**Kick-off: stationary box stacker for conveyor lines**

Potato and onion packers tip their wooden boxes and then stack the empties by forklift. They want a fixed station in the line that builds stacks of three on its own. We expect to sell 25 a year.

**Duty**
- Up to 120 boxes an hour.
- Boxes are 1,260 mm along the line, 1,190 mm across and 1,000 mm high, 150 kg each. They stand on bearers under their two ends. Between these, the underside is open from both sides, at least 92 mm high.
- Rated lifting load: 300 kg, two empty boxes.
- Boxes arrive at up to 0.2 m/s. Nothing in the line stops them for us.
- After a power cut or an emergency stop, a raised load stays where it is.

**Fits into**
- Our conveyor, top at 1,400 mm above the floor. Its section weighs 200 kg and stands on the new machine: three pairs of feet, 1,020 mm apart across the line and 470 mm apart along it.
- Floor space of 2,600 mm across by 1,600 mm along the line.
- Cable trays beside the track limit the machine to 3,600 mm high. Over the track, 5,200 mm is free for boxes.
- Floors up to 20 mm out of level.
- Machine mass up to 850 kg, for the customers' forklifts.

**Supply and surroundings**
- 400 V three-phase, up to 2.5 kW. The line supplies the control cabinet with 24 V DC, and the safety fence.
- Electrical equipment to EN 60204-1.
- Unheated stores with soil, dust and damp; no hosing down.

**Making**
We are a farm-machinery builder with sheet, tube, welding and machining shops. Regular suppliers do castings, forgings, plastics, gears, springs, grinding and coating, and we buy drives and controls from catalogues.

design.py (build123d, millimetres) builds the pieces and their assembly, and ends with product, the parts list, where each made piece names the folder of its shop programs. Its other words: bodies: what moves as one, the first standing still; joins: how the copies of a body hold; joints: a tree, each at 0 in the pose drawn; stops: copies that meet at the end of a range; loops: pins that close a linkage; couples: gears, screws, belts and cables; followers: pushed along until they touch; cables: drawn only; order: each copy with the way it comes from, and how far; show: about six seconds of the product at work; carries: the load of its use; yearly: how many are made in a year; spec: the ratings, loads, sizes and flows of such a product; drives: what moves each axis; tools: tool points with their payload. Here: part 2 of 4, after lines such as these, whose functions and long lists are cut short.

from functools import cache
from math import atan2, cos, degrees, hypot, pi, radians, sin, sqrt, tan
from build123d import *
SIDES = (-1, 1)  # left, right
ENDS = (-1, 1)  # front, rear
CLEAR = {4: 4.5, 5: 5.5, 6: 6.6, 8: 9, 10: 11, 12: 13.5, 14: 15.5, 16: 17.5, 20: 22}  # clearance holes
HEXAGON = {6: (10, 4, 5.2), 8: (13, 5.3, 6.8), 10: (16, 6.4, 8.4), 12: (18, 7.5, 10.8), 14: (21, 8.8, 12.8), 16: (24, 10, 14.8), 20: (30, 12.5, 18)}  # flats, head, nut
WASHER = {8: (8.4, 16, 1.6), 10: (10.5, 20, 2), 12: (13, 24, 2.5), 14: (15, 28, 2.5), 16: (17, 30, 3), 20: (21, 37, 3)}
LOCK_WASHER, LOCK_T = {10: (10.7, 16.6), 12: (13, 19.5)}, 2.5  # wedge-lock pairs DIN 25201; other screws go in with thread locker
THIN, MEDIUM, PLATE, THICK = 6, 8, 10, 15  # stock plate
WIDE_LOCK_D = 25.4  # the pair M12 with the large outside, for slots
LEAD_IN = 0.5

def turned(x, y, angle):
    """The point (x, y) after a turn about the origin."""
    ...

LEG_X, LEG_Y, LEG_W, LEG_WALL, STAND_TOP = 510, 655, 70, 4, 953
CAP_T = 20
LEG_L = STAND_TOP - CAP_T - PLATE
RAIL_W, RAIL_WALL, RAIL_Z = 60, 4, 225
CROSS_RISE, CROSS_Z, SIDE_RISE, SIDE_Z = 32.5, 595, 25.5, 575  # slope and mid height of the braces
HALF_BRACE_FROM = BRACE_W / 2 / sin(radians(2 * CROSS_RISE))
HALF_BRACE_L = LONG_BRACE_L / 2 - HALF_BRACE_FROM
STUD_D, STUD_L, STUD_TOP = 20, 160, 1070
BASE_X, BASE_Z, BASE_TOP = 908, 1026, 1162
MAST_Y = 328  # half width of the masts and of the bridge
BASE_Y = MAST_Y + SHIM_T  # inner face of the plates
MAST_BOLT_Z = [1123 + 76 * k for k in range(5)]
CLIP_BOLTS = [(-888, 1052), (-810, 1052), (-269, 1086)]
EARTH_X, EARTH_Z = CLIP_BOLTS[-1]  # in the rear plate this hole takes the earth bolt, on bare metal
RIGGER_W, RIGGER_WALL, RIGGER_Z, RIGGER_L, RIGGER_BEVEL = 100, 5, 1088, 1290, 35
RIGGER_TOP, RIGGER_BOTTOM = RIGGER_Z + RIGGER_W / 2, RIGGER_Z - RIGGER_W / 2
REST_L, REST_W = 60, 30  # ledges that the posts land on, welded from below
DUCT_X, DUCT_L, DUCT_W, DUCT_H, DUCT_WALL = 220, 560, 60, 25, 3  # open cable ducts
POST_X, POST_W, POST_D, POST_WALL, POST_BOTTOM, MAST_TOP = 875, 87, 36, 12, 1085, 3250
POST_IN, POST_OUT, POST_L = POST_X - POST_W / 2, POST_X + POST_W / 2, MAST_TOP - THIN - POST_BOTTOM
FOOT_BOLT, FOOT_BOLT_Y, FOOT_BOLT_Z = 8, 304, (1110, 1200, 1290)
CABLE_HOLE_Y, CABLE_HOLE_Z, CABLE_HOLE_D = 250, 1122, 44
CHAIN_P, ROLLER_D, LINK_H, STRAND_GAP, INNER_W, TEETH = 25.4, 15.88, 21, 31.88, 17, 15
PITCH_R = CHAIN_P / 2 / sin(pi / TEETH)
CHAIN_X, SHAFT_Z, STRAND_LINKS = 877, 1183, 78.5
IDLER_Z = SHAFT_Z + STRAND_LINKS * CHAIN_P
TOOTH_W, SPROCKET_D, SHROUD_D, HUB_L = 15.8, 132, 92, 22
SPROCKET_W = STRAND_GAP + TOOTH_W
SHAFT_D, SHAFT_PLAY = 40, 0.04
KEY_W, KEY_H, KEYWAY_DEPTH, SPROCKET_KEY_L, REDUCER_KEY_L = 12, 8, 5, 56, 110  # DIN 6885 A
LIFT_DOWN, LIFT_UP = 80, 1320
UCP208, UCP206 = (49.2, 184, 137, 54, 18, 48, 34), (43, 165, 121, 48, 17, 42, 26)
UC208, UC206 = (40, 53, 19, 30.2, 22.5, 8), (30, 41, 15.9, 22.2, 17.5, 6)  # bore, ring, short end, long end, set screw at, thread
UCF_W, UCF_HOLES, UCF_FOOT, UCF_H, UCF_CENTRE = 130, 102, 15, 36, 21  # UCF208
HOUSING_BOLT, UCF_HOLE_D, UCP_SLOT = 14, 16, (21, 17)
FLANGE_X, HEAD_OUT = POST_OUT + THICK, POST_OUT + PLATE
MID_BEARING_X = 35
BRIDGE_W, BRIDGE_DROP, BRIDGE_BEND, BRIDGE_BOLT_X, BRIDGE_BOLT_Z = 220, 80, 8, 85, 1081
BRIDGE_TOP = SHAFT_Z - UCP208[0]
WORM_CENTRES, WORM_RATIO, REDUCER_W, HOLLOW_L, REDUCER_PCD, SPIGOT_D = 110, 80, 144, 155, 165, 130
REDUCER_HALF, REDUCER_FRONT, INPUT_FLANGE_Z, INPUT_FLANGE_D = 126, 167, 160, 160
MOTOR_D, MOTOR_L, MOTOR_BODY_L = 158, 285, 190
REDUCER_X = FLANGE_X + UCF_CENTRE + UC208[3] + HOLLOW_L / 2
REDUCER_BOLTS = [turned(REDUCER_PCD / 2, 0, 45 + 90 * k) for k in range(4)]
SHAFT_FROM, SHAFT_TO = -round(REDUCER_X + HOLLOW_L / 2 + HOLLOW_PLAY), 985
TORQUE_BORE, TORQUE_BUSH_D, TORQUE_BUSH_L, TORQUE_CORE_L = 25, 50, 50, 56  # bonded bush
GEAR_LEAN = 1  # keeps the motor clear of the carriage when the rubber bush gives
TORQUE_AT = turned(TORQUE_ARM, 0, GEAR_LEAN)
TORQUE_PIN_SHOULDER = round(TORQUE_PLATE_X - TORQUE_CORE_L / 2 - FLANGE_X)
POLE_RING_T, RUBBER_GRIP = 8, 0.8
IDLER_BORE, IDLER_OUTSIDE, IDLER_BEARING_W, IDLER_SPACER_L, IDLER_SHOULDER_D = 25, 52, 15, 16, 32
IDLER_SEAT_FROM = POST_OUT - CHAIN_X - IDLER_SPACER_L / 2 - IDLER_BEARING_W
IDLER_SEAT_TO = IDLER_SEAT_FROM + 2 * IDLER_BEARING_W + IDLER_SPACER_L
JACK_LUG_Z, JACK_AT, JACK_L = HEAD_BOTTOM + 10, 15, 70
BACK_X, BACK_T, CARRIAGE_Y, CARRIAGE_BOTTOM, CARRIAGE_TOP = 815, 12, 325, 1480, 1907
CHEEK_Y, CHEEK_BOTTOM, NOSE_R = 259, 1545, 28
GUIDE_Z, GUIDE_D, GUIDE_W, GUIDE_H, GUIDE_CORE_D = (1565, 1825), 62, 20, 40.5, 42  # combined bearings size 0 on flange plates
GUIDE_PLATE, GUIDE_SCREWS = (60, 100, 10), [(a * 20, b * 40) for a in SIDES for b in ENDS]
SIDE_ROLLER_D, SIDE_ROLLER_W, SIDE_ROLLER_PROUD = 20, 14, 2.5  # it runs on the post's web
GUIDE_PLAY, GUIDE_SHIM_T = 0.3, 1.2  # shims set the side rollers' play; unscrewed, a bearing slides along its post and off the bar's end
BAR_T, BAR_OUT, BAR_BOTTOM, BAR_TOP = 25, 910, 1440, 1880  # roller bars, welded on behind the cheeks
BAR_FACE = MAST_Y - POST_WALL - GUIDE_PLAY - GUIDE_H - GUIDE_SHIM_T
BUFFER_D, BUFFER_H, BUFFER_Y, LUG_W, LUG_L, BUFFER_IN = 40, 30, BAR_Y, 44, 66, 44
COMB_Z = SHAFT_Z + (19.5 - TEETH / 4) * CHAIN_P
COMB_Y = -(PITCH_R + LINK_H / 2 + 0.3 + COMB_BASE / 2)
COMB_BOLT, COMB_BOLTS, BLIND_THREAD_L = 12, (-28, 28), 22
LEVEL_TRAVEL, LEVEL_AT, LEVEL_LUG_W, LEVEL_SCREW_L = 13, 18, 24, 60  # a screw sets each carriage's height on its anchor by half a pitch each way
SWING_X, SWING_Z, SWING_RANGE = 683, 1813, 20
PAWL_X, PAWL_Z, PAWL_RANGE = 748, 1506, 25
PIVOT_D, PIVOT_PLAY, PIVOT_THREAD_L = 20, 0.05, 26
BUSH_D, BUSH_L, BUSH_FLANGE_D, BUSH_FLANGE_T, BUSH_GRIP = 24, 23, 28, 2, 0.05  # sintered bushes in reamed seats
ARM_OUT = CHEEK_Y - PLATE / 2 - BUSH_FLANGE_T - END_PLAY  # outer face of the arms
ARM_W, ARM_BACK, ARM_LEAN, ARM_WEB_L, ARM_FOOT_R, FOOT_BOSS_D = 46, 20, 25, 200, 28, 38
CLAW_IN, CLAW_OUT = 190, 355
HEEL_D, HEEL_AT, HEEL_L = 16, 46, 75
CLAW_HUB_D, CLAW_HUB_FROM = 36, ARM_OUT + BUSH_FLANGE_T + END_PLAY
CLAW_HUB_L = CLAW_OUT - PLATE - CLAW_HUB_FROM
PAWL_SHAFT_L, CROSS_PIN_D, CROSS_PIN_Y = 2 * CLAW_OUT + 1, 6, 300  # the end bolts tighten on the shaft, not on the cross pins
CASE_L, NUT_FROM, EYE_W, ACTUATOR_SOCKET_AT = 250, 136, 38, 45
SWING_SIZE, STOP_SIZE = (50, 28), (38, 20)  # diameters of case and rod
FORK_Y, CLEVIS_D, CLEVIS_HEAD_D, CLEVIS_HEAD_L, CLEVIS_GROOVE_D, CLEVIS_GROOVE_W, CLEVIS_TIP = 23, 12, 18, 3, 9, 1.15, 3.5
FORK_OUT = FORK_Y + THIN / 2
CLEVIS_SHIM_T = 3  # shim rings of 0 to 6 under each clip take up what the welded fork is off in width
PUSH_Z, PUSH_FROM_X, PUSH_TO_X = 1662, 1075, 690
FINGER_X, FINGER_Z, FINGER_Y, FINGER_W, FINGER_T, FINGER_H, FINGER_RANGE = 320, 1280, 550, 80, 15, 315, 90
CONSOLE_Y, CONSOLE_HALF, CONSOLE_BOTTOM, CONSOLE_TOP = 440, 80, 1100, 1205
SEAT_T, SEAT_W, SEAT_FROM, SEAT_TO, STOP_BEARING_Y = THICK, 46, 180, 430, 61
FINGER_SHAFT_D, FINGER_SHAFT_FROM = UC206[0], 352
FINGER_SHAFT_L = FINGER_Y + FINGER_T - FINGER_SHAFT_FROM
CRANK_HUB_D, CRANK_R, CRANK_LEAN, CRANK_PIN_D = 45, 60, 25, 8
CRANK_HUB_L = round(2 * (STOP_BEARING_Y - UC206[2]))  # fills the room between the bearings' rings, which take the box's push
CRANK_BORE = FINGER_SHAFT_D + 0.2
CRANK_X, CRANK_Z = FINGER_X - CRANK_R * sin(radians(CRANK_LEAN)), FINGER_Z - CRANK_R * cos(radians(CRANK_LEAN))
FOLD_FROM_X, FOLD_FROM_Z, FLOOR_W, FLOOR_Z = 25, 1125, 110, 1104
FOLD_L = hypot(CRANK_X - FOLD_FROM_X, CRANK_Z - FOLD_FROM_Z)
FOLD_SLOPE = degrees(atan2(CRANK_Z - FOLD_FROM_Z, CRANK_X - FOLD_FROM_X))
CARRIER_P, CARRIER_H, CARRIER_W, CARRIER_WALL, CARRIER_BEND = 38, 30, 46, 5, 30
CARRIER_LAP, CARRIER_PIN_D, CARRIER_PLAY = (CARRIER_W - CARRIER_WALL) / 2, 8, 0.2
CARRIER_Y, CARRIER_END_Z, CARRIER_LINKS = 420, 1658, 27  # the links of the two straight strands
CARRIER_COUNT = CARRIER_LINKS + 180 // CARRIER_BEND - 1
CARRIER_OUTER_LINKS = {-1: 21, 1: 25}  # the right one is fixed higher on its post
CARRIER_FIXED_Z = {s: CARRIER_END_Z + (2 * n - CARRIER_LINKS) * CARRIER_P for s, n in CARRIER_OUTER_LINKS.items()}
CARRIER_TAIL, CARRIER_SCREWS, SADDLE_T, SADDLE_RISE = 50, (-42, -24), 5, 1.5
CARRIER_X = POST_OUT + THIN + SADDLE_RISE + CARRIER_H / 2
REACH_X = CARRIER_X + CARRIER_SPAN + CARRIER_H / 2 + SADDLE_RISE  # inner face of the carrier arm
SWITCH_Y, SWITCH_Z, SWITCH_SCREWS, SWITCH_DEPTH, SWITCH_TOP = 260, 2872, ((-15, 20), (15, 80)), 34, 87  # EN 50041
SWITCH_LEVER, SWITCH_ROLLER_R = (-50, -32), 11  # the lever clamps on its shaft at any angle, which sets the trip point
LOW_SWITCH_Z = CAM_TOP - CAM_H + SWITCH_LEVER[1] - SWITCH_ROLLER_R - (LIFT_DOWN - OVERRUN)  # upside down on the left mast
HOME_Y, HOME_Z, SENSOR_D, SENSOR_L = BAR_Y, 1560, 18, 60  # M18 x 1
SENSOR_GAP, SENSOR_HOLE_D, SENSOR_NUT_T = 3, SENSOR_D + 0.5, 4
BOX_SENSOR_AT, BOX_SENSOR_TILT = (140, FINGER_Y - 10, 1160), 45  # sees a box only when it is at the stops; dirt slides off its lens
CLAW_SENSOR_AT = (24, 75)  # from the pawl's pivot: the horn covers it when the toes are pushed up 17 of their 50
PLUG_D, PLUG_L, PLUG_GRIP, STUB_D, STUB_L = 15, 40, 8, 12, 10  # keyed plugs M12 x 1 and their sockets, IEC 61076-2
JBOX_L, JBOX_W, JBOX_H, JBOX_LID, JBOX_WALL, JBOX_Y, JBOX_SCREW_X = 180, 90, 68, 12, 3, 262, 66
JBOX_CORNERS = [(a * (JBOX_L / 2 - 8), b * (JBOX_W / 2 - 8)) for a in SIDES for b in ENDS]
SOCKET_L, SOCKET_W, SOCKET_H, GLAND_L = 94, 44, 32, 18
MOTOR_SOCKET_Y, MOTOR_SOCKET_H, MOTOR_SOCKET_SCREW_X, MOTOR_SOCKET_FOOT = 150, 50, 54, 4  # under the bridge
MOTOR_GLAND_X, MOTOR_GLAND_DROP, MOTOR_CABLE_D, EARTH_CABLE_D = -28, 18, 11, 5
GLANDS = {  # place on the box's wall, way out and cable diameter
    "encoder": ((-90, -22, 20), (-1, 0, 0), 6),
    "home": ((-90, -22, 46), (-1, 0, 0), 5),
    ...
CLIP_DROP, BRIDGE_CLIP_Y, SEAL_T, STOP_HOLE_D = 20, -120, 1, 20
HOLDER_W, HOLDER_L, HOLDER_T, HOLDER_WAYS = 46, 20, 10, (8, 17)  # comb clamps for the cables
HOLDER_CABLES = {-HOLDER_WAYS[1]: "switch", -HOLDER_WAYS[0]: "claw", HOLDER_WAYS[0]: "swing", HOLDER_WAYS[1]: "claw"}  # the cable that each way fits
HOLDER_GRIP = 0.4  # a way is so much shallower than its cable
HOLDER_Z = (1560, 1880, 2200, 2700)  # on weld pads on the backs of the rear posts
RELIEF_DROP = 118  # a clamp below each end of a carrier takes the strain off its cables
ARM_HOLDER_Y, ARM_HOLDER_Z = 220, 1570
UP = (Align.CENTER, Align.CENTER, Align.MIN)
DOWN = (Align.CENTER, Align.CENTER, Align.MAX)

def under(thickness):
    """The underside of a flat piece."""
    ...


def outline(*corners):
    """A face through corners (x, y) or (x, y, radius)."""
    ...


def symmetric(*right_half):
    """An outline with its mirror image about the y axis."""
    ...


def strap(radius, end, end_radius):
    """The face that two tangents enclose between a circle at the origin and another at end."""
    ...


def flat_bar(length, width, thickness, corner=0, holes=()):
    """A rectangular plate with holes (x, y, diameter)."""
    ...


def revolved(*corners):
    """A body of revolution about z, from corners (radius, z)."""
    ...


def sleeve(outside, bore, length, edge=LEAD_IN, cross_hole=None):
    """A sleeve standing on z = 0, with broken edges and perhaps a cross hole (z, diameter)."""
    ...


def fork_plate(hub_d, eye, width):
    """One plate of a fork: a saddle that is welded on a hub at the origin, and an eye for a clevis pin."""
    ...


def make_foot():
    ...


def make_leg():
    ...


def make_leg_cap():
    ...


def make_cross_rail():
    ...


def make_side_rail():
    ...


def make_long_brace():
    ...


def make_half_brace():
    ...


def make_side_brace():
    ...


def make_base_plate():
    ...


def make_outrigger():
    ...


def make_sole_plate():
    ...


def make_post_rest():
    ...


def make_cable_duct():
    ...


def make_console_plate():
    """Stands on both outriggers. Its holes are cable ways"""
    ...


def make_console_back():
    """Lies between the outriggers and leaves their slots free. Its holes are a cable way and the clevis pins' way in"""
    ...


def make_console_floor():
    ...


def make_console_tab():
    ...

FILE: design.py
@cache
def make_claw_hub():
    return sleeve(CLAW_HUB_D, PIVOT_D, CLAW_HUB_L, cross_hole=(CROSS_PIN_Y - CLAW_HUB_FROM, CROSS_PIN_D))


# ---------------------------------------------------------------- box stops


@cache
def make_finger():
    with BuildPart() as part:
        with BuildSketch(under(FINGER_T)):
            add(symmetric((FINGER_W / 2, -FINGER_W / 2, 25), (FINGER_W / 2, FINGER_H, 5)))
            Circle(FINGER_SHAFT_D / 2 + 0.15, mode=Mode.SUBTRACT)
        extrude(amount=FINGER_T)
    return part.part


@cache
def make_finger_shaft():
    with BuildPart() as part:
        Cylinder((FINGER_SHAFT_D - SHAFT_PLAY) / 2, FINGER_SHAFT_L, align=UP)
        chamfer(part.edges().filter_by(GeomType.CIRCLE), 1)
        with Locations((0, 0, CONSOLE_Y - FINGER_SHAFT_FROM)):
            Cylinder(CRANK_PIN_D / 2, 2 * FINGER_SHAFT_D, rotation=(90, 0, 0), mode=Mode.SUBTRACT)
    return part.part


@cache
def make_crank_hub():
    return sleeve(CRANK_HUB_D, CRANK_BORE, CRANK_HUB_L, cross_hole=(CRANK_HUB_L / 2, CRANK_PIN_D))


@cache
def make_crank_plate():
    return fork_plate(CRANK_HUB_D, (0, -CRANK_R), 36)


# ---------------------------------------------------------------- bought: fasteners


def hexagon(flats, height, bore=0):
    corner = flats / sqrt(3)
    with BuildPart() as part:
        with BuildSketch():
            RegularPolygon(corner, 6)
        extrude(amount=height)
        add(revolved((bore / 2, 0), (corner + 1, 0), (corner + 1, height - (corner + 1 - flats / 2) * 0.6), (flats / 2 - 0.1, height), (bore / 2, height)), mode=Mode.INTERSECT)
    return part.part


@cache
def make_bolt(d, length):
    with BuildPart() as part:
        add(hexagon(*HEXAGON[d][:2]))
        Cylinder(d / 2, length, align=DOWN)
    return part.part


@cache
def make_nut(d, height=None):
    return hexagon(HEXAGON[d][0], height or HEXAGON[d][2], d)


@cache
def make_washer(d):
    bore, outside, thickness = WASHER[d]
    return sleeve(outside, bore, thickness, 0)


@cache
def make_cap_screw(d, length):
    head, socket = {4: (7, 3), 5: (8.5, 4), 6: (10, 5), 8: (13, 6), 10: (16, 8)}[d]
    with BuildPart() as part:
        Cylinder(head / 2, d, align=UP)
        Cylinder(d / 2, length, align=DOWN)
        with BuildSketch(Plane.XY.offset(d)):
            RegularPolygon(socket / sqrt(3), 6)
        extrude(amount=-0.55 * d, mode=Mode.SUBTRACT)
    return part.part


@cache
def make_set_screw(d, length):
    with BuildPart() as part:
        add(revolved((0, 0), (d / 2, 0), (d / 2, 0.6 - length), (d / 2 - 0.6, -length), (0, -length)))
        with BuildSketch():
            RegularPolygon(d / 2 / sqrt(3), 6)
        extrude(amount=-0.45 * d, mode=Mode.SUBTRACT)
    return part.part


@cache
def make_stud():
    with BuildPart() as part:
        Cylinder(STUD_D / 2, STUD_L, align=DOWN)
    return part.part


@cache
def make_clip():
    """DIN 6799, size 9; open toward +x."""
    with BuildPart() as part:
        with BuildSketch():
            Circle(18.5 / 2)
            Circle(CLEVIS_GROOVE_D / 2, mode=Mode.SUBTRACT)
            Rectangle(10, 7.6, align=(Align.MIN, Align.CENTER), mode=Mode.SUBTRACT)
        extrude(amount=1.1)
    return part.part


@cache
def make_key(length):
    with BuildPart() as part:
        with BuildSketch():
            SlotOverall(length, KEY_W)
        extrude(amount=KEY_H)
    return part.part


# ---------------------------------------------------------------- bought: chain, sprockets and bearings


def chain_pins():
    """The pins of one chain about the drive sprocket's axis, from the lowest round through the rear strand."""
    rear = []
    for k in range(round(STRAND_LINKS + TEETH / 2)):
        run = k - TEETH / 4
        straight = min(max(run, 0), STRAND_LINKS)
        y, z = turned(PITCH_R, 0, (run - straight) * 360 / TEETH)
        rear.append((y, z + straight * CHAIN_P))
    return rear + [(-y, z) for y, z in [(0, STRAND_LINKS * CHAIN_P + PITCH_R), *rear[:0:-1]]]


@cache
def make_chain():
    """Lies in the xy plane, its pins along z."""
    pins = chain_pins()
    links = [Pos((a[0] + b[0]) / 2, (a[1] + b[1]) / 2) * Rot(0, 0, degrees(atan2(b[1] - a[1], b[0] - a[0]))) for a, b in zip(pins, pins[1:] + pins[:1])]
    inside, outside = (STRAND_GAP - INNER_W) / 2, (STRAND_GAP + INNER_W) / 2
    with BuildSketch() as plate:
        SlotCenterToCenter(CHAIN_P, LINK_H)
    with BuildSketch() as outer_plate:
        SlotCenterToCenter(CHAIN_P, LINK_H - 2)
    with BuildSketch() as roller:
        Circle(ROLLER_D / 2)
    layers = [(outer_plate, links[1::2], -inside, 2 * inside)]
    for way in ENDS:
        layers += [(roller, [Pos(*p) for p in pins], way * inside, way * INNER_W), (plate, links[::2], way * outside, way * 4.2), (outer_plate, links[1::2], way * (outside + 4.2), way * 3.2)]
    solids = []
    for sketch, places, z, thickness in layers:
        one = Solid.extrude(sketch.face(), (0, 0, thickness))
        solids += [Pos(0, 0, z) * place * one for place in places]
    return solids[0].fuse(*solids[1:], glue=True)


def toothed_rims():
    """Two rows of teeth on their shroud, about z; a tooth points along +y."""
    seat, flank = ROLLER_D / 2 + 0.1, 27
    root = turned(0, seat, flank)
    tip = (root[0] + 14 * cos(radians(flank)), root[1] + 14 * sin(radians(flank)))
    with BuildPart() as part:
        with BuildSketch(*[Plane.XY.offset(k * STRAND_GAP / 2 - TOOTH_W / 2) for k in ENDS]):
            Circle(SPROCKET_D / 2)
            with PolarLocations(PITCH_R, TEETH, -90):
                Circle(seat, mode=Mode.SUBTRACT)
                add(outline(root, tip, (tip[0], -tip[1]), (root[0], -root[1])), mode=Mode.SUBTRACT)
        extrude(amount=TOOTH_W)
        Cylinder(SHROUD_D / 2, STRAND_GAP)
    return part.part


SPROCKET_SCREW_AT = (SPROCKET_W + HUB_L) / 2


@cache
def make_drive_sprocket():
    with BuildPart() as part:
        add(toothed_rims())
        with Locations((0, 0, SPROCKET_W / 2)):
            Cylinder(SHROUD_D / 2 - 6, HUB_L, align=UP)
        Cylinder(SHAFT_D / 2, 3 * SPROCKET_W, mode=Mode.SUBTRACT)
        Box(KEY_W + 0.04, SHAFT_D / 2 + 3.3, 3 * SPROCKET_W, align=(Align.CENTER, Align.MIN, Align.CENTER), mode=Mode.SUBTRACT)
        with Locations(Pos(0, 0, SPROCKET_SCREW_AT) * Rot(90, 0, 0)):
            Cylinder(4, SHROUD_D, align=UP, mode=Mode.SUBTRACT)
    return part.part


@cache
def make_top_sprocket():
    with BuildPart() as part:
        add(toothed_rims())
        Cylinder(IDLER_OUTSIDE / 2 - 3, SPROCKET_W, mode=Mode.SUBTRACT)
        with Locations([(0, 0, k * (IDLER_SPACER_L / 2 + 10)) for k in ENDS]):
            Cylinder((IDLER_OUTSIDE - 0.012) / 2, 20, mode=Mode.SUBTRACT)  # M7 seats for the bearings 6205
    return part.part


@cache
def make_inner_ring():
    return sleeve(33.6, IDLER_BORE, IDLER_BEARING_W, 0)


@cache
def make_outer_ring():
    return sleeve(IDLER_OUTSIDE, 33.7, IDLER_BEARING_W, 0.3)


def race(ring, play):
    """The room that an insert bearing's inner ring and balls take, about z."""
    r, ball = ring / 2 + play, ring / 10
    return revolved((0, -40), (r, -40), (r, -ball - play), (r + 1.6 * ball, -ball - play), (r + 1.6 * ball, ball + play), (r, ball + play), (r, 40), (0, 40))


@cache
def make_insert_ring(size):
    bore, ring, short, long, screw_at, screw = size
    with BuildPart() as part:
        add(race(ring, 0))
        with Locations((0, 0, -short)):
            add(sleeve(2 * ring, bore, short + long, 0), mode=Mode.INTERSECT)
        with Locations(Pos(0, 0, screw_at) * Rot(-90, 0, 0)):
            Cylinder(screw / 2, ring, align=UP, mode=Mode.SUBTRACT)
    return part.part


@cache
def make_pillow_block(size, insert):
    """The shaft runs along z; the sole lies toward -y."""
    height, length, holes, width, foot, radius, barrel = size
    with BuildPart() as part:
        with BuildSketch(Plane.XZ.offset(height)):
            RectangleRounded(length, width, 14)
            with Locations([(k * holes / 2, 0) for k in ENDS]):
                SlotOverall(*UCP_SLOT, mode=Mode.SUBTRACT)
        extrude(amount=-foot)
        with BuildSketch(under(barrel - 6)):
            add(symmetric((holes / 2 - 16, 2 - height), (holes / 2 - 16, foot - height), (radius - 2, 0)))
        extrude(amount=barrel - 6)
        add(Pos(0, 0, -barrel / 2) * sleeve(2 * radius, insert[1], barrel, 3))
        add(race(insert[1], 0.05), mode=Mode.SUBTRACT)
        with Locations(Rot(0, 0, 40) * Pos(0, radius - 2, 0) * Rot(-90, 0, 0)):
            Cylinder(3.5, 12, align=UP)  # grease nipple
    return part.part


@cache
def make_flange_block():
    with BuildPart() as part:
        with BuildSketch():
            RectangleRounded(UCF_W, UCF_W, 14)
            with GridLocations(UCF_HOLES, UCF_HOLES, 2, 2):
                Circle(UCF_HOLE_D / 2, mode=Mode.SUBTRACT)
        extrude(amount=UCF_FOOT)
        with Locations((0, 0, UCF_FOOT)):
            Cone(53, 48, UCF_H - UCF_FOOT, align=UP)
        with Locations((0, 0, UCF_CENTRE)):
            add(race(UC208[1], 0.05), mode=Mode.SUBTRACT)
    return part.part


GUIDE_TOP = GUIDE_H - SIDE_ROLLER_PROUD
SIDE_ROLLER = Pos(0, 0, GUIDE_H - SIDE_ROLLER_D / 2) * Rot(0, 90, 0)


@cache
def make_guide_stud():
    """The pivot of a combined bearing on its flange plate, whose back lies on z = 0."""
    core, low, plate = GUIDE_CORE_D / 2, GUIDE_TOP - GUIDE_W, GUIDE_PLATE[2]
    with BuildPart() as part:
        with Locations((0, 0, plate / 2)):
            add(flat_bar(*GUIDE_PLATE, 3, [(x, y, 10) for x, y in GUIDE_SCREWS]))
        add(revolved((0, plate), (core, plate), (core, low + 4), (core + 3, low + 4), (core + 3, GUIDE_TOP - 4), (core, GUIDE_TOP - 4), (core, GUIDE_TOP), (0, GUIDE_TOP)))
        with Locations(SIDE_ROLLER):
            Cylinder(SIDE_ROLLER_D / 2 + 1, SIDE_ROLLER_W + 0.2, mode=Mode.SUBTRACT)
            Cylinder(4.03, SIDE_ROLLER_W + 9, mode=Mode.SUBTRACT)
    return part.part


@cache
def make_guide_roller():
    """Its rounded edges clear the channel's roots."""
    rim, bore, low = GUIDE_D / 2, GUIDE_CORE_D / 2 + 0.03, GUIDE_TOP - GUIDE_W
    return revolved((bore, low), (rim, low, 3), (rim, GUIDE_TOP, 3), (bore, GUIDE_TOP), (bore, GUIDE_TOP - 3.9), (bore + 3, GUIDE_TOP - 3.9), (bore + 3, low + 3.9), (bore, low + 3.9))


@cache
def make_side_roller():
    with BuildPart() as part:
        Cylinder(SIDE_ROLLER_D / 2, SIDE_ROLLER_W)
        Cylinder(4, SIDE_ROLLER_W + 8)
    return part.part


@cache
def make_bush():
    """The flange bears at z = 0."""
    bore, outside, flange = PIVOT_D / 2, (BUSH_D + BUSH_GRIP) / 2, BUSH_FLANGE_D / 2
    return revolved((bore, -BUSH_L), (outside - LEAD_IN, -BUSH_L), (outside, LEAD_IN - BUSH_L), (outside, 0), (flange, 0), (flange, BUSH_FLANGE_T), (bore, BUSH_FLANGE_T))


@cache
def make_buffer():
    return revolved((0, -PLATE), (4, -PLATE), (4, 0), (BUFFER_D / 2, 0), (BUFFER_D / 2, BUFFER_H, 3), (0, BUFFER_H))


# ---------------------------------------------------------------- bought: gearmotor, about the cross shaft's axis x

WORM_AXIS = Pos(0, -WORM_CENTRES, 0)
ALONG_X = Rot(0, 90, 0)
ENCODER_SOCKET = Pos(0, -66 - STUB_L, 24) * Rot(90, 0, 0)  # a socket's place is its tip, with z pointing out


@cache
def make_reducer_housing():
    half = REDUCER_W / 2
    with BuildPart() as part:
        with BuildSketch(Plane.YZ):
            add(outline((-150, -REDUCER_HALF + 6, 10), (REDUCER_HALF - 6, -REDUCER_HALF + 6, 45), (REDUCER_HALF - 6, REDUCER_HALF - 6, 45), (-150, REDUCER_HALF - 6, 10)))
        extrude(amount=half - 16, both=True)
        with Locations(WORM_AXIS):
            Cylinder(53, 2 * REDUCER_HALF - 4)
            Cylinder(46, INPUT_FLANGE_Z, align=UP)
            with Locations((0, 0, INPUT_FLANGE_Z)):
                Cylinder(INPUT_FLANGE_D / 2, 12, align=DOWN)
        # the worm's barrel: ribs, the seams of its bearing bosses, and the heads of the flange's bolts
        with BuildSketch(Plane.XY.offset(-100)):
            with Locations(WORM_AXIS), PolarLocations(53, 3, -120, 90):
                Rectangle(6, 5)
        extrude(amount=160)
        with Locations([WORM_AXIS * Pos(0, 0, z) for z in (-100, 60)]):
            Cylinder(56.5, 8)
        with Locations([WORM_AXIS * Pos(*turned(65, 0, 45 + 90 * k), INPUT_FLANGE_Z - 12) * Rot(180, 0, 0) for k in range(4)]):
            add(hexagon(*HEXAGON[8][:2]))
        # mounting feet at the corners
        with BuildSketch(Plane.YZ.offset(half - 22), Plane.YZ.offset(-half)):
            with Locations([(y, k * (REDUCER_HALF - 32)) for y in (32 - REDUCER_FRONT, REDUCER_HALF - 32) for k in ENDS]):
                RectangleRounded(64, 64, 8)
        extrude(amount=22)
        with Locations([Pos(s * (half - 11), -REDUCER_FRONT, k * (REDUCER_HALF - 32)) * Rot(-90, 0, 0) for s in SIDES for k in ENDS]):
            Cylinder(7, 16, align=UP, mode=Mode.SUBTRACT)
        # cooling ribs, bearing flanges and spigots
        with Locations([(0, -20, z) for z in (-45, -15, 15, 45)]):
            Box(REDUCER_W - 10, 250, 5)
        with Locations(ALONG_X):
            Cylinder(REDUCER_PCD / 2 + 14, REDUCER_W)
            Cylinder(SPIGOT_D / 2, REDUCER_W + 6)
            Cylinder(98, 70, mode=Mode.SUBTRACT)  # oil bath
            Cylinder(47.5, 130, mode=Mode.SUBTRACT)  # seats of the bearings 6012 and their lip seals
            Cylinder(31, HOLLOW_L, mode=Mode.SUBTRACT)
        with Locations(WORM_AXIS):
            Cylinder(31, 2 * REDUCER_HALF - 24, mode=Mode.SUBTRACT)  # seats of the bearings 30206
            Cylinder(18, INPUT_FLANGE_Z, align=UP, mode=Mode.SUBTRACT)
        with Locations([Pos(s * half, y, z) * Rot(0, -s * 90, 0) for s in SIDES for y, z in REDUCER_BOLTS]):
            Cylinder(5, 22, align=UP, mode=Mode.SUBTRACT)
        with Locations(Pos(0, 30, REDUCER_HALF - 8)):
            add(hexagon(19, 18))  # breather
    return part.part


@cache
def make_worm_wheel():
    """The bronze wheel on its hollow shaft, about z; the keyway points along +y."""
    end, bore, rim = HOLLOW_L / 2, SHAFT_D / 2, WORM_CENTRES - 23.5
    right = [(bore, end), (30, end), (30, 36), (36, 36), (36, 12), (rim - 16, 12), (rim - 16, 20), (rim, 20)]
    with BuildPart() as part:
        add(revolved(*right, *[(r, -z) for r, z in reversed(right)]))
        Box(KEY_W + 0.04, bore + 3.3, HOLLOW_L, align=(Align.CENTER, Align.MIN, Align.CENTER), mode=Mode.SUBTRACT)
    return part.part


@cache
def make_output_seal():
    """Radial shaft seal DIN 3760, 60 x 95 x 10, as it is before fitting; its lip faces the oil at z = 0."""
    return revolved((47.65, 0), (47.65, 10), (31, 10), (31, 5), (29.7, 2.5), (31, 1), (33.5, 1), (33.5, 7.5), (45, 7.5), (45, 0))


@cache
def make_worm():
    return revolved((0, -112), (15, -112), (15, -97), (19, -97), (19, -45), (23, -41), (23, 41), (19, 45), (19, 97), (15, 97), (15, 156), (9.5, 156), (9.5, 118), (0, 118))


@cache
def make_motor_frame():
    """Stands on its flange at z = 0, the terminal box toward -y."""
    with BuildPart() as part:
        Cylinder(INPUT_FLANGE_D / 2, 10, align=UP)
        Cylinder(67, MOTOR_BODY_L, align=UP)
        with BuildSketch(Plane.XY.offset(35)):
            with PolarLocations(71, 28):
                Rectangle(MOTOR_D - 144, 3)
        extrude(amount=MOTOR_BODY_L - 45)
        with BuildSketch(Plane.XZ.offset(60)):
            with Locations((0, 135)):
                RectangleRounded(102, 100, 8)
        extrude(amount=62)
        with BuildSketch(Plane.XZ.offset(122)):
            with Locations((0, 135)):
                RectangleRounded(106, 104, 10)
        extrude(amount=10)
        with Locations([Pos(x, -132, 135 + z) * Rot(90, 0, 0) for x in (-42, 42) for z in (-41, 41)]):
            Cylinder(4.5, 3, align=UP)  # lid screws
        with Locations([Pos(x, -102, 85) * Rot(180, 0, 0) for x in (-22, 22)]):
            add(hexagon(24, 22))  # glands
        with Locations((0, -100, 135)):
            Box(88, 40, 86, mode=Mode.SUBTRACT)
        with Locations((22, -102, 60)):
            Cylinder(5.6, 40, align=UP, mode=Mode.SUBTRACT)
        with Locations(Pos(-104, 0, 38) * Rot(90, 0, 0)):
            Torus(22, 6)  # lifting eye
        with Locations(Pos(-75, 0, 38) * ALONG_X):
            Cylinder(11, 20)
        with Locations((0, 0, 26)):
            Cylinder(60, MOTOR_BODY_L - 52, align=UP, mode=Mode.SUBTRACT)
        with Locations((0, 0, 12)):
            Cylinder(23.5, MOTOR_BODY_L - 24, align=UP, mode=Mode.SUBTRACT)  # seats of the bearings 6204
        Cylinder(11, MOTOR_BODY_L, align=UP, mode=Mode.SUBTRACT)
    return part.part


@cache
def make_motor_stator():
    return revolved((37.5, 50), (40, 50), (40, 30, 4), (56, 30, 4), (56, 50), (60, 50), (60, 140), (56, 140), (56, 160, 4), (40, 160, 4), (40, 140), (37.5, 140))


@cache
def make_motor_rotor():
    """Shaft, cage, brake disc and fan."""
    with BuildPart() as part:
        add(revolved((0, -40), (9.5, -40), (9.5, 0), (10, 0), (10, 26.1), (13, 26.1), (13, 48), (37.2, 48), (37.2, 142), (13, 142), (13, 163.9), (10, 163.9),
                     (10, 190.2), (45, 190.2), (45, 197.8), (10, 197.8), (10, 244), (16, 244), (66, 246), (66, 249), (16, 252), (16, 272), (0, 272)))
        with BuildSketch(Plane.XY.offset(247)):
            with PolarLocations(44, 9):
                Rectangle(42, 2.5)
        extrude(amount=24)
    return part.part


@cache
def make_motor_brake():
    """Spring brake: armature and coil, on the motor's rear shield."""
    return revolved((48, 190), (54, 190), (54, 238, 3), (16, 238), (16, 198), (48, 198))


@cache
def make_fan_cowl():
    rim = MOTOR_D / 2
    with BuildPart() as part:
        add(revolved((67, 181), (rim, 181), (rim, MOTOR_L, 16), (0, MOTOR_L), (0, MOTOR_L - 1.5), (rim - 1.5, MOTOR_L - 1.5, 14.5), (rim - 1.5, 185), (67, 185)))
        with BuildSketch(Plane.XY.offset(MOTOR_L)):
            with PolarLocations(40, 16):
                SlotOverall(38, 6)
        extrude(amount=-2, mode=Mode.SUBTRACT)
        with BuildSketch(Plane.XY.offset(181)):
            with PolarLocations(73, 14):
                Rectangle(7, 22)  # the air leaves along the fins
            with Locations((0, -rim)):
                Rectangle(108, 44)
        extrude(amount=4.5, mode=Mode.SUBTRACT)
    return part.part


@cache
def make_encoder():
    """A cover with the read head, on the reducer's outer flange at z = 0; its socket points along -y."""
    with BuildPart() as part:
        add(revolved((65.2, 0), (96, 0), (96, 6), (70, 6), (66, 48, 10), (42, 88, 10), (0, 88), (0, 84), (40, 84), (62, 46), (65.2, 6)))
        with Locations(REDUCER_BOLTS):
            Cylinder(CLEAR[10] / 2, 6, align=UP, mode=Mode.SUBTRACT)
        with Locations((0, -49, 20)):
            Box(24, 34, 28)
        with Locations(ENCODER_SOCKET):
            Cylinder(STUB_D / 2, STUB_L, align=DOWN)
    return part.part


# ---------------------------------------------------------------- bought: actuators, carriers and electrics


def actuator_socket(size):
    return Pos(ACTUATOR_SOCKET_AT, -size[0] / 2 - STUB_L, 0) * Rot(90, 0, 0)


@cache
def make_actuator_case(size):
    """Lies along x from its rear eye, which turns about z. Motor, gears and brake fill the rear; the rod's nut runs in the front."""
    case, rod = size[0] / 2, size[1] / 2
    with BuildPart() as part:
        Cylinder(14, EYE_W)
        with Locations(ALONG_X):
            add(revolved((0, 8), (12, 8), (case, 2 * case - 16), (case, CASE_L - 3), (case - 3, CASE_L), (rod + 0.03, CASE_L),
                         (rod + 0.03, CASE_L - 12), (rod + 4, CASE_L - 12), (rod + 4, NUT_FROM - 1), (0, NUT_FROM - 1)))
        Cylinder(CLEVIS_D / 2, EYE_W, mode=Mode.SUBTRACT)
        with Locations(actuator_socket(size)):
            Cylinder(STUB_D / 2, STUB_L + 2, align=DOWN)
    return part.part


@cache
def make_actuator_rod(size, length):
    """Drawn back in its case, with its eye at x = length."""
    rod = size[1] / 2
    with BuildPart() as part:
        with Locations(ALONG_X):
            add(revolved((0, NUT_FROM), (rod + 3.97, NUT_FROM), (rod + 3.97, NUT_FROM + 14), (rod, NUT_FROM + 14), (rod, length), (0, length)))
        with Locations((length, 0, 0)):
            Cylinder(rod + 3, EYE_W)
            Cylinder(CLEVIS_D / 2, EYE_W, mode=Mode.SUBTRACT)
    return part.part


def carrier_bends(s, lift=0):
    """How far each link of a carrier is turned against the one before. The bend rolls on at half the carriage's speed."""
    first = CARRIER_LINKS - CARRIER_OUTER_LINKS[s] + lift / (2 * CARRIER_P)
    return [CARRIER_BEND * max(min(k + 1 - first, first + 180 / CARRIER_BEND - k, 1), 0) for k in range(CARRIER_COUNT)]


def carrier_cheeks(start, end, pins, outer):
    """A link's two side plates along x. At the pins an inner link is thinned to lie inside an outer one."""
    half, inside = CARRIER_H / 2, CARRIER_W / 2 - CARRIER_WALL
    with BuildPart() as part:
        with BuildSketch(Plane.XY.offset(inside)):
            with Locations(((start + end) / 2, 0)):
                Rectangle(end - start, CARRIER_H - 3)
            with Locations([(x, 0) for x in pins]):
                Circle(half)
                Circle((CARRIER_PIN_D + CARRIER_PLAY * (not outer)) / 2, mode=Mode.SUBTRACT)
        extrude(amount=CARRIER_WALL)
        with Locations([(x, 0, CARRIER_LAP + (1 if outer else -1) * CARRIER_PLAY / 2) for x in pins]):
            Cylinder(half + CARRIER_PLAY, CARRIER_WALL, align=DOWN if outer else UP, mode=Mode.SUBTRACT)
        mirror(about=Plane.XY)
    return part.part


@cache
def make_carrier_link(outer):
    with BuildPart() as part:
        add(carrier_cheeks(0, CARRIER_P, (0, CARRIER_P), outer))
        with Locations([(CARRIER_P / 2, k * (CARRIER_H / 2 - 3.5), 0) for k in ENDS]):
            Box(14, 3, CARRIER_W - 2 * CARRIER_WALL)  # crossbars
    return part.part


@cache
def make_carrier_end(outer):
    """An end link about its pin; the saddle on its tail toward -x is screwed on. The moving end is an outer link."""
    half, wall = CARRIER_H / 2, CARRIER_W / 2 - CARRIER_WALL
    with BuildPart() as part:
        add(carrier_cheeks(-CARRIER_TAIL, 0, (0,), outer))
        with Locations((-CARRIER_TAIL, half + SADDLE_RISE, 0)):
            Box(CARRIER_TAIL - half - 2, SADDLE_T + 4, CARRIER_W, align=(Align.MIN, Align.MAX, Align.CENTER))
        with Locations((-CARRIER_TAIL, half + SADDLE_RISE - SADDLE_T, 0)):
            Box(CARRIER_TAIL, 4, 2 * wall, align=(Align.MIN, Align.MAX, Align.CENTER), mode=Mode.SUBTRACT)
        with Locations([(x, half, 0) for x in CARRIER_SCREWS]):
            Cylinder(2.5 if outer else CLEAR[5] / 2, 3 * SADDLE_T, rotation=(90, 0, 0), mode=Mode.SUBTRACT)
    return part.part


@cache
def make_carrier_pin():
    return revolved((0, -CARRIER_WALL), (CARRIER_PIN_D / 2, -CARRIER_WALL), (CARRIER_PIN_D / 2, 0), (8, 0), (7, 1), (0, 1))


SWITCH_SOCKET = Pos(0, SWITCH_TOP + STUB_L, 0) * Rot(-90, 0, 0)
SENSOR_SOCKET = Pos(0, 0, -SENSOR_L) * Rot(180, 0, 0)


@cache
def make_limit_switch():
    """About its lever's axis z; the body lies toward +y."""
    with BuildPart() as part:
        with BuildSketch(under(SWITCH_DEPTH)):
            add(symmetric((15, -15, 5), (15, 12), (20, 12, 2), (20, SWITCH_TOP, 4)))
            with Locations(SWITCH_SCREWS):
                Circle(CLEAR[5] / 2, mode=Mode.SUBTRACT)
        extrude(amount=SWITCH_DEPTH)
        Cylinder(4.03, SWITCH_DEPTH, mode=Mode.SUBTRACT)
        Cylinder(7, 10, mode=Mode.SUBTRACT)
        with Locations(SWITCH_SOCKET):
            Cylinder(STUB_D / 2, STUB_L, align=DOWN)
    return part.part


@cache
def make_switch_lever(s):
    """The lever is set on the side that faces away from the mast."""
    with BuildPart() as part:
        Cylinder(4, SWITCH_DEPTH)
        Cylinder(6.9, 9.8)
        with Locations((0, 0, s * SWITCH_DEPTH / 2)):
            Cylinder(4, 4)
        with BuildSketch(Plane.XY.offset(s * (SWITCH_DEPTH / 2 + 1))):
            add(strap(8, SWITCH_LEVER, 5))
        extrude(amount=s * 4)
        with Locations((*SWITCH_LEVER, s * (SWITCH_DEPTH / 2 + 9))):
            Cylinder(SWITCH_ROLLER_R, 8)
    return part.part


@cache
def make_sensor():
    """Its face is at z = 0."""
    return revolved((0, 0), (SENSOR_D / 2, 0), (SENSOR_D / 2, STUB_L - SENSOR_L), (STUB_D / 2, STUB_L - SENSOR_L), (STUB_D / 2, -SENSOR_L), (0, -SENSOR_L))


@cache
def make_plug():
    """About the tip of its socket; its nut lies toward -z."""
    r, bore, end = PLUG_D / 2, STUB_D / 2, PLUG_L - PLUG_GRIP
    return revolved((bore, -PLUG_GRIP), (r, -PLUG_GRIP), (r, 4), (r - 1, 4), (r - 1, 5), (r, 5), (r, 18), (4.5, end), (0, end), (0, 1), (bore, 1))


@cache
def make_junction_box():
    """With its glands; the socket is fitted under its floor."""
    with BuildPart() as part:
        with BuildSketch():
            RectangleRounded(JBOX_L, JBOX_W, 6)
        extrude(amount=JBOX_H)
        with BuildSketch(Plane.XY.offset(JBOX_WALL)):
            Rectangle(JBOX_L - 2 * JBOX_WALL, JBOX_W - 2 * JBOX_WALL)
            with Locations(JBOX_CORNERS):
                Rectangle(11, 11, mode=Mode.SUBTRACT)
        extrude(amount=JBOX_H, mode=Mode.SUBTRACT)
        for at, way, d in GLANDS.values():
            with Locations(Plane(at, z_dir=way).location):
                add(hexagon(d + 10, GLAND_L))
                with Locations((0, 0, -JBOX_WALL)):
                    Cylinder(d / 2 + 0.1, GLAND_L + JBOX_WALL, align=UP, mode=Mode.SUBTRACT)
        with Locations([(s * JBOX_SCREW_X, 0, 0) for s in SIDES]):
            Cylinder(CLEAR[6] / 2, 2 * JBOX_WALL, mode=Mode.SUBTRACT)
        with Locations([(x, y, JBOX_H) for x, y in JBOX_CORNERS]):
            Cylinder(2, 14, align=DOWN, mode=Mode.SUBTRACT)
    return part.part


def socket_housing(height):
    """Hangs from z = 0, with its keyed mouth downward."""
    with BuildPart() as part:
        with BuildSketch():
            RectangleRounded(SOCKET_L, SOCKET_W, 5)
        extrude(amount=-height)
        with BuildSketch(Plane.XY.offset(-height)):
            add(outline((-40, -17), (34, -17), (40, -11), (40, 17), (-40, 17)))
        extrude(amount=18, mode=Mode.SUBTRACT)
    return part.part


@cache
def make_supply_socket():
    """Takes the plug of the cabinet's 24 V cable"""
    return socket_housing(SOCKET_H)

@cache
def make_motor_socket():
    """Takes the plug of the inverter's cable. The front gland grips the motor cable's screen, the rear one the earth lead"""
    with BuildPart() as part:
        add(socket_housing(MOTOR_SOCKET_H))
        with Locations((0, 0, -MOTOR_SOCKET_FOOT / 2)):
            add(flat_bar(2 * MOTOR_SOCKET_SCREW_X + 16, SOCKET_W, MOTOR_SOCKET_FOOT, 5, [(s * MOTOR_SOCKET_SCREW_X, 0, CLEAR[6]) for s in SIDES]))
        with Locations((0, 0, -MOTOR_SOCKET_FOOT)):
            Box(SOCKET_L - 8, SOCKET_W - 8, MOTOR_SOCKET_H - MOTOR_SOCKET_FOOT - 21, align=DOWN, mode=Mode.SUBTRACT)
        with Locations((0, 0, -MOTOR_SOCKET_FOOT - 4)):
            Box(SOCKET_L - 16, 10, MOTOR_SOCKET_H - MOTOR_SOCKET_FOOT - 24, align=DOWN)  # the insert's terminals
        for e, d in zip(ENDS, (MOTOR_CABLE_D, EARTH_CABLE_D)):
            with Locations(Plane((MOTOR_GLAND_X, e * SOCKET_W / 2, -MOTOR_GLAND_DROP), x_dir=(1, 0, 0), z_dir=(0, e, 0)).location):
                add(hexagon(d + 10, GLAND_L))
                Cylinder(d / 2 + 0.1, 2 * GLAND_L, mode=Mode.SUBTRACT)
    return part.part


@cache
def make_junction_lid():
    with BuildPart() as part:
        with BuildSketch():
            RectangleRounded(JBOX_L, JBOX_W, 6)
        extrude(amount=JBOX_LID)
        fillet(part.edges().group_by(Axis.Z)[-1], 2)
        Box(JBOX_L - 32, JBOX_W - 2 * JBOX_WALL, JBOX_LID - JBOX_WALL, align=UP, mode=Mode.SUBTRACT)
        with Locations([(x, y, JBOX_LID) for x, y in JBOX_CORNERS]):
            CounterBoreHole(CLEAR[4] / 2, 4, 4)
    return part.part


@cache
def make_terminals():
    """Twenty double-deck terminals on their rail, which is wired to the socket."""
    with BuildPart() as part:
        Box(112, 35, 7.5, align=UP)
        with Locations((0, 0, 7.5)):
            with GridLocations(5.2, 0, 20, 1):
                Box(4.8, 42, 44, align=UP)
    return part.part


@cache
def make_cable_clip():
    """Its foot lies on z = 0, about its bolt; the cable runs along x."""
    with BuildPart() as part:
        with BuildSketch(Plane.YZ):
            with Locations((-CLIP_DROP, 7.1)):
                Circle(7)
            add(outline((-CLIP_DROP, 0), (11, 0), (11, 2), (-CLIP_DROP, 2)))
            with Locations((-CLIP_DROP, 7.1)):
                Circle(5.6, mode=Mode.SUBTRACT)
        extrude(amount=10, both=True)
        Cylinder(CLEAR[10] / 2, 6, mode=Mode.SUBTRACT)
    return part.part


@cache
def make_cable_holder():
    """Lies on z = 0, about its screw, and presses up to four cables, which run along y, onto the steel, each in a way of its size."""
    with BuildPart() as part:
        Box(HOLDER_W, HOLDER_L, HOLDER_T, align=UP)
        with BuildSketch(Plane.XZ):
            for x, use in HOLDER_CABLES.items():
                d = GLANDS[f"left {use}"][2]
                with Locations((x, 0)):
                    SlotOverall(2 * (d - HOLDER_GRIP), d, rotation=90)
        extrude(amount=HOLDER_L, both=True, mode=Mode.SUBTRACT)
        Cylinder(CLEAR[5] / 2, HOLDER_T, align=UP, mode=Mode.SUBTRACT)
    return part.part


@cache
def make_grommet(hole, wall):
    """Its flange bears at z = 0."""
    outside, bore = (hole + RUBBER_GRIP) / 2, hole / 2 - 3
    return revolved((bore, -wall - 1), (outside - 1, -wall - 1), (outside, -wall), (outside, 0), (bore + 6, 0), (bore + 6, 2), (bore, 2))


@cache
def make_earth_lug():
    """Lies on z = 0, about its bolt; the barrel points along +x."""
    with BuildPart() as part:
        with BuildSketch():
            add(strap(10, (16, 0), 4))
            Circle(WASHER[10][0] / 2, mode=Mode.SUBTRACT)
        extrude(amount=SEAL_T)
        with Locations(Pos(13, 0, 4.5) * ALONG_X):
            Cylinder(4, 18, align=UP)
    return part.part


# ---------------------------------------------------------------- places


def across(s, x, y, z):
    """For a piece that stands across the track on side s: its x points outward and its y up."""
    return Location(Plane((s * x, y, z), x_dir=(s, 0, 0), z_dir=(0, -s, 0)))


def along(s, x, y, z):
    """For a piece that stands along the track on side s: its x points to the rear and its y up."""
    return Location(Plane((s * x, y, z), x_dir=(0, 1, 0), z_dir=(1, 0, 0)))


def level(s, x, y, z):
    """For a piece that lies flat on side s: its x points outward."""
    return Pos(s * x, y, z) * Rot(0, 0, 90 - 90 * s)


def facing(at, way):
    """For a round piece: its z points that way, and its y up if it lies."""
    return Location(Plane(at, x_dir=(1, 0, 0) if way[2] else (-way[1], way[0], 0), z_dir=way))


def claw(s, y):
    """The claws' frame: as drawn, the toes point down by the swing's range."""
    return across(s, PAWL_X, y, PAWL_Z) * Rot(0, 0, SWING_RANGE)


def claw_round(s, e, y):
    """On the pawl shaft, with z toward the end e and y as in the claws' frame."""
    return claw(s, e * y) * Rot(0, 90 + 90 * s * e, 0)


def swing_actuator(s):
    return across(s, PUSH_FROM_X, 0, PUSH_Z) * Rot(0, 180, 0)


def stop_actuator(s):
    return across(s, FOLD_FROM_X, CONSOLE_Y, FOLD_FROM_Z) * Rot(0, 0, FOLD_SLOPE)


def clevis_places(s):
    """Rear and rod pin of the swing actuator, then of the stop's."""
    return [(s * PUSH_FROM_X, 0, PUSH_Z), (s * PUSH_TO_X, 0, PUSH_Z), (s * FOLD_FROM_X, CONSOLE_Y, FOLD_FROM_Z), (s * CRANK_X, CONSOLE_Y, CRANK_Z)]


def clevis_pins(s):
    """The swing actuator's pins have their heads to the front, where they pass the motor; the stop's go in from the rear."""
    return [facing((x, y + e * FORK_OUT, z), (0, -e, 0)) for (x, y, z), e in zip(clevis_places(s), (-1, -1, 1, 1))]


def carrier_place(s):
    return across(s, CARRIER_X, CARRIER_Y, CARRIER_FIXED_Z[s]) * Rot(0, 0, 90)


def carrier_links(s):
    """From the fixed end up, over the bend and down to the carriage; the last place is that of the moving end's pin."""
    places, place = [], carrier_place(s)
    for bend in [*carrier_bends(s), 0]:
        places.append(place * Rot(0, 0, -bend))
        place = places[-1] * Pos(CARRIER_P, 0, 0)
    return places


PAIRS = [(s, e) for s in SIDES for e in ENDS]
CLAW_MID = (CLAW_IN + CLAW_OUT) / 2
ARM_PLATE_Y = (ARM_OUT - ARM_W + MEDIUM / 2, ARM_OUT - MEDIUM / 2)
REDUCER = Pos(-REDUCER_X, 0, SHAFT_Z) * Rot(GEAR_LEAN, 0, 0)
MOTOR = REDUCER * WORM_AXIS * Pos(0, 0, INPUT_FLANGE_Z)
ENCODER = REDUCER * facing((-REDUCER_W / 2, 0, 0), (-1, 0, 0)) * Rot(0, 0, -90)
TORQUE_BOLTS = [REDUCER * facing((REDUCER_W / 2 + MEDIUM, y, z), (1, 0, 0)) for y, z in REDUCER_BOLTS]
TORQUE_PIN = facing((-FLANGE_X, TORQUE_AT[0], SHAFT_Z + TORQUE_AT[1]), (-1, 0, 0))
TORQUE_BUSH = TORQUE_PIN * Pos(0, 0, TORQUE_PIN_SHOULDER + (TORQUE_CORE_L - TORQUE_BUSH_L) / 2)
SHAFT_END = facing((SHAFT_FROM, 0, SHAFT_Z), (-1, 0, 0))
JBOX = Pos(0, JBOX_Y, BRIDGE_TOP)
MOTOR_SOCKET = Pos(0, MOTOR_SOCKET_Y, BRIDGE_TOP - THIN)
MID_BEARING = facing((MID_BEARING_X, 0, SHAFT_Z), (1, 0, 0))
SHAFT_RINGS = [facing((-FLANGE_X - UCF_CENTRE, 0, SHAFT_Z), (-1, 0, 0)), MID_BEARING, facing((FLANGE_X + UCF_CENTRE, 0, SHAFT_Z), (1, 0, 0))]
STOP_BEARINGS = [facing((s * FINGER_X, CONSOLE_Y + e * STOP_BEARING_Y, FINGER_Z), (0, e, 0)) for s, e in PAIRS]
STOP_BOLTS = [place * Pos(k * UCP206[2] / 2, UCP206[4] - UCP206[0], 0) * Rot(-90, 0, 0) for place in STOP_BEARINGS for k in ENDS]
MID_BOLTS = [Pos(MID_BEARING_X, e * UCP208[2] / 2, BRIDGE_TOP + UCP208[4]) for e in ENDS]
DRIVE_SPROCKETS = [facing((s * CHAIN_X, 0, SHAFT_Z), (-s, 0, 0)) for s in SIDES]
IDLER_PINS = [facing((s * POST_OUT, 0, IDLER_Z), (-s, 0, 0)) for s in SIDES]
IDLER_BEARINGS = [pin * Pos(0, 0, z) for pin in IDLER_PINS for z in (IDLER_SEAT_FROM, IDLER_SEAT_TO - IDLER_BEARING_W)]
GUIDES = [facing((s * POST_X, e * (BAR_FACE + GUIDE_SHIM_T), z), (0, e, 0)) for s, e in PAIRS for z in GUIDE_Z]
ANCHOR_BOLTS = [facing((s * BACK_X, COMB_Y, COMB_Z + z), (-s, 0, 0)) for s in SIDES for z in COMB_BOLTS]
MAST_BOLTS = [facing((s * POST_X, e * (BASE_Y + PLATE), z), (0, e, 0)) for s, e in PAIRS for z in MAST_BOLT_Z]
FOOT_BOLTS = [facing((s * FLANGE_X, e * FOOT_BOLT_Y, z), (s, 0, 0)) for s, e in PAIRS for z in FOOT_BOLT_Z]
FLANGE_BOLTS = [facing((s * (FLANGE_X + UCF_FOOT), e * UCF_HOLES / 2, SHAFT_Z + k * UCF_HOLES / 2), (s, 0, 0)) for s, e in PAIRS for k in ENDS]
BRIDGE_BOLTS = [facing((s * BRIDGE_BOLT_X, e * (BASE_Y + PLATE), BRIDGE_BOLT_Z), (0, e, 0)) for s, e in PAIRS]
CLIPS = [  # each with the thickness of its plate: three in the front plate, one under the bridge
    *[(facing((x, -BASE_Y, z), (0, 1, 0)), PLATE) for x, z in CLIP_BOLTS],
    (Location(Plane((MOTOR_GLAND_X - CLIP_DROP, BRIDGE_CLIP_Y, BRIDGE_TOP - THIN), x_dir=(0, 1, 0), z_dir=(0, 0, -1))) * Rot(0, 0, 180), THIN)]
EARTH = facing((EARTH_X, BASE_Y, EARTH_Z), (0, -1, 0))
POST_HOLDERS = [facing((s * POST_X, MAST_Y + MEDIUM, z), (0, 1, 0)) * Rot(0, 0, 90 + 90 * s) for s in SIDES for z in HOLDER_Z]
SCREWED_HOLDERS = [  # on each side: below the carrier's fixed end, below its moving end, and further along the carrier arm
    place for s in SIDES for place in (
        facing((s * (POST_OUT + THIN), CARRIER_Y, CARRIER_FIXED_Z[s] - RELIEF_DROP), (s, 0, 0)) * Rot(0, 0, 90 - 90 * s),
        facing((s * REACH_X, CARRIER_Y, CARRIER_END_Z - RELIEF_DROP), (-s, 0, 0)) * Rot(0, 0, 90 + 90 * s),
        facing((s * REACH_X, ARM_HOLDER_Y, ARM_HOLDER_Z), (-s, 0, 0)) * Rot(0, 0, -90))]
END_WASHERS = [  # on each side: two on the swing pin, two on the pawl shaft, one on the idler pin; the last is on the torque pin
    place for s, pin in zip(SIDES, IDLER_PINS) for place in (
        *[facing((s * SWING_X, e * (CHEEK_Y + PLATE / 2), SWING_Z), (0, e, 0)) for e in ENDS],
        *[claw_round(s, e, PAWL_SHAFT_L / 2) for e in ENDS],
        pin * Pos(0, 0, IDLER_SEAT_TO))] + [TORQUE_PIN * Pos(0, 0, TORQUE_PIN_SHOULDER + TORQUE_CORE_L)]
BUFFER_SEATS = ((BAR_BOTTOM - LIFT_DOWN - BUFFER_H, 1), (BAR_TOP + LIFT_UP + BUFFER_H, -1))  # height, and the way the buffer points
BOX_SENSOR = Pos(*BOX_SENSOR_AT) * Rot(0, BOX_SENSOR_TILT, 0)
SENSORS = [  # home, box, left claw, right claw
    facing((-BAR_OUT - SENSOR_GAP, HOME_Y, HOME_Z), (1, 0, 0)), BOX_SENSOR * Pos(0, 0, 20),
    *[facing((claw(s, SENSOR_GAP - CLAW_IN) * Pos(*CLAW_SENSOR_AT)).position, (0, -1, 0)) for s in SIDES]]
SENSOR_GRIPS = (BAR_OUT + SENSOR_GAP - POST_OUT, THIN / 2 - 20, *[ARM_OUT - HEEL_L + THIN - CLAW_IN + SENSOR_GAP] * 2)  # where the plate's near face lies on each sensor
LOCK_NUT_T = 10
SWITCH_X = POST_OUT + THIN + SWITCH_DEPTH / 2
SWITCHES = [*[along(s, SWITCH_X, SWITCH_Y, SWITCH_Z) for s in SIDES], along(-1, SWITCH_X, SWITCH_Y, LOW_SWITCH_Z) * Rot(180, 0, 0)]  # left, right, lower
SWITCH_OUT = (-1, 1, 1)  # the side of each switch that faces away from its mast
SIGNAL_PLUGS = dict(zip(("home", "box sensor", "left claw", "right claw", "left switch", "right switch", "lower switch", "encoder"),
                        (*[place * SENSOR_SOCKET for place in SENSORS], *[place * SWITCH_SOCKET for place in SWITCHES], ENCODER * ENCODER_SOCKET)))
ACTUATOR_PLUGS = dict(zip(("left swing", "left stop", "right swing", "right stop"),
                          [place(s) * actuator_socket(size) for s in SIDES for place, size in ((swing_actuator, SWING_SIZE), (stop_actuator, STOP_SIZE))]))
JACK_X = HEAD_OUT + JACK_AT

if __name__ == "__main__":
    bolt = {size: make_bolt(*size) for size in ((16, 45), (14, 45), (14, 35), (14, 30), (12, 35), (12, 30), (10, LEVEL_SCREW_L), (10, 25), (8, JACK_L), (8, 25))}
    cap = {size: make_cap_screw(*size) for size in ((10, 40), (6, 10), (5, 40), (5, 16), (5, 10), (4, 16))}
    nut = {d: make_nut(d) for d in (8, 10, 12, 14, 16, 20)}
    washer = {d: make_washer(d) for d in (12, 14, 16)}
    lock = {d: sleeve(outside, bore, LOCK_T, 0) for d, (bore, outside) in LOCK_WASHER.items()}
    lock_nut, sensor_nut, wide_lock = make_nut(STUD_D, LOCK_NUT_T), hexagon(24, SENSOR_NUT_T, SENSOR_D), sleeve(WIDE_LOCK_D, LOCK_WASHER[12][0], LOCK_T, 0)
    shaft_ring, stop_ring, stop_block = make_insert_ring(UC208), make_insert_ring(UC206), make_pillow_block(UCP206, UC206)
    ring_screw, stop_screw, sprocket_screw = make_set_screw(8, 8), make_set_screw(6, 6), make_set_screw(8, 16)
    swing_rod, stop_rod, sprocket_key = make_actuator_rod(SWING_SIZE, PUSH_FROM_X - PUSH_TO_X), make_actuator_rod(STOP_SIZE, FOLD_L), make_key(SPROCKET_KEY_L)
    claw_pin, crank_pin = sleeve(CROSS_PIN_D, 3.6, CLAW_HUB_D, 0), sleeve(CRANK_PIN_D, 5, CRANK_HUB_D, 0)
    clevis_shim = sleeve(CLEVIS_HEAD_D, CLEVIS_D + 0.1, CLEVIS_SHIM_T, 0)
    output_bearing, worm_bearing, motor_bearing = sleeve(95, 60.06, 18), sleeve(62, 30.06, 16.9), sleeve(47, 20.06, 14)
    assembly = Compound(children=[
        # stand
        *[level(s, LEG_X, e * LEG_Y, PLATE / 2) * make_foot() for s, e in PAIRS],  # Foot
        *[Pos(s * LEG_X, e * LEG_Y, PLATE + LEG_L / 2) * Rot(0, 90, 0) * make_leg() for s, e in PAIRS],  # Leg
        *[Pos(s * LEG_X, e * LEG_Y, STAND_TOP - CAP_T / 2) * make_leg_cap() for s, e in PAIRS],  # Leg cap
        *[Pos(0, e * LEG_Y, RAIL_Z) * make_cross_rail() for e in ENDS],  # Cross rail
        *[Pos(s * LEG_X, 0, RAIL_Z) * Rot(0, 0, 90) * make_side_rail() for s in SIDES],  # Side rail
        *[level(-e, 0, e * LEG_Y, CROSS_Z) * Rot(0, -CROSS_RISE, 0) * make_long_brace() for e in ENDS],  # Long brace
        *[level(-e, 0, e * LEG_Y, CROSS_Z) * Rot(0, CROSS_RISE + a, 0) * Pos(HALF_BRACE_FROM + HALF_BRACE_L / 2, 0, 0) * make_half_brace() for e in ENDS for a in (0, 180)],  # Half brace
        *[level(s, LEG_X, 0, SIDE_Z) * Rot(0, 0, 90) * Rot(0, -SIDE_RISE, 0) * make_side_brace() for s in SIDES],  # Side brace
        *[Pos(s * LEG_X, e * LEG_Y, STUD_TOP) * make_stud() for s, e in PAIRS],  # Levelling stud
        *[Pos(s * LEG_X, e * LEG_Y, STAND_TOP) * lock_nut for s, e in PAIRS],  # Lock nut
        *[facing((s * LEG_X, e * LEG_Y, RIGGER_BOTTOM - PLATE), (0, 0, -1)) * nut[20] for s, e in PAIRS],  # Levelling nut
        *[Pos(s * LEG_X, e * LEG_Y, RIGGER_BOTTOM + RIGGER_WALL) * nut[20] for s, e in PAIRS],  # Base nut
        # base
        *[across(1, 0, e * (BASE_Y + PLATE / 2), BASE_Z) * make_base_plate() for e in ENDS],  # Base plate
        *[Pos(s * LEG_X, 0, RIGGER_Z) * Rot(0, 0, 90) * make_outrigger() for s in SIDES],  # Outrigger
        *[Pos(s * LEG_X, e * (BASE_Y + PLATE), RIGGER_BOTTOM - PLATE / 2) * Rot(0, 0, 90 - 90 * e) * make_sole_plate() for s, e in PAIRS],  # Sole plate
        *[Pos(s * POST_X, e * (BASE_Y - REST_W / 2), POST_BOTTOM - THICK / 2) * make_post_rest() for s, e in PAIRS],  # Post rest
        *[facing((s * DUCT_X, CABLE_HOLE_Y, RIGGER_TOP), (s, 0, 0)) * make_cable_duct() for s in SIDES],  # Cable duct
        across(1, 0, CONSOLE_Y - CONSOLE_HALF, RIGGER_TOP) * make_console_plate(),  # Console plate-1
        across(1, 0, CONSOLE_Y + CONSOLE_HALF, RIGGER_TOP) * make_console_back(),  # Console back-1
        BOX_SENSOR * Rot(0, 0, -90) * make_console_tab(),  # Console tab-1
        Pos(0, CONSOLE_Y, FLOOR_Z) * make_console_floor(),  # Console floor-1
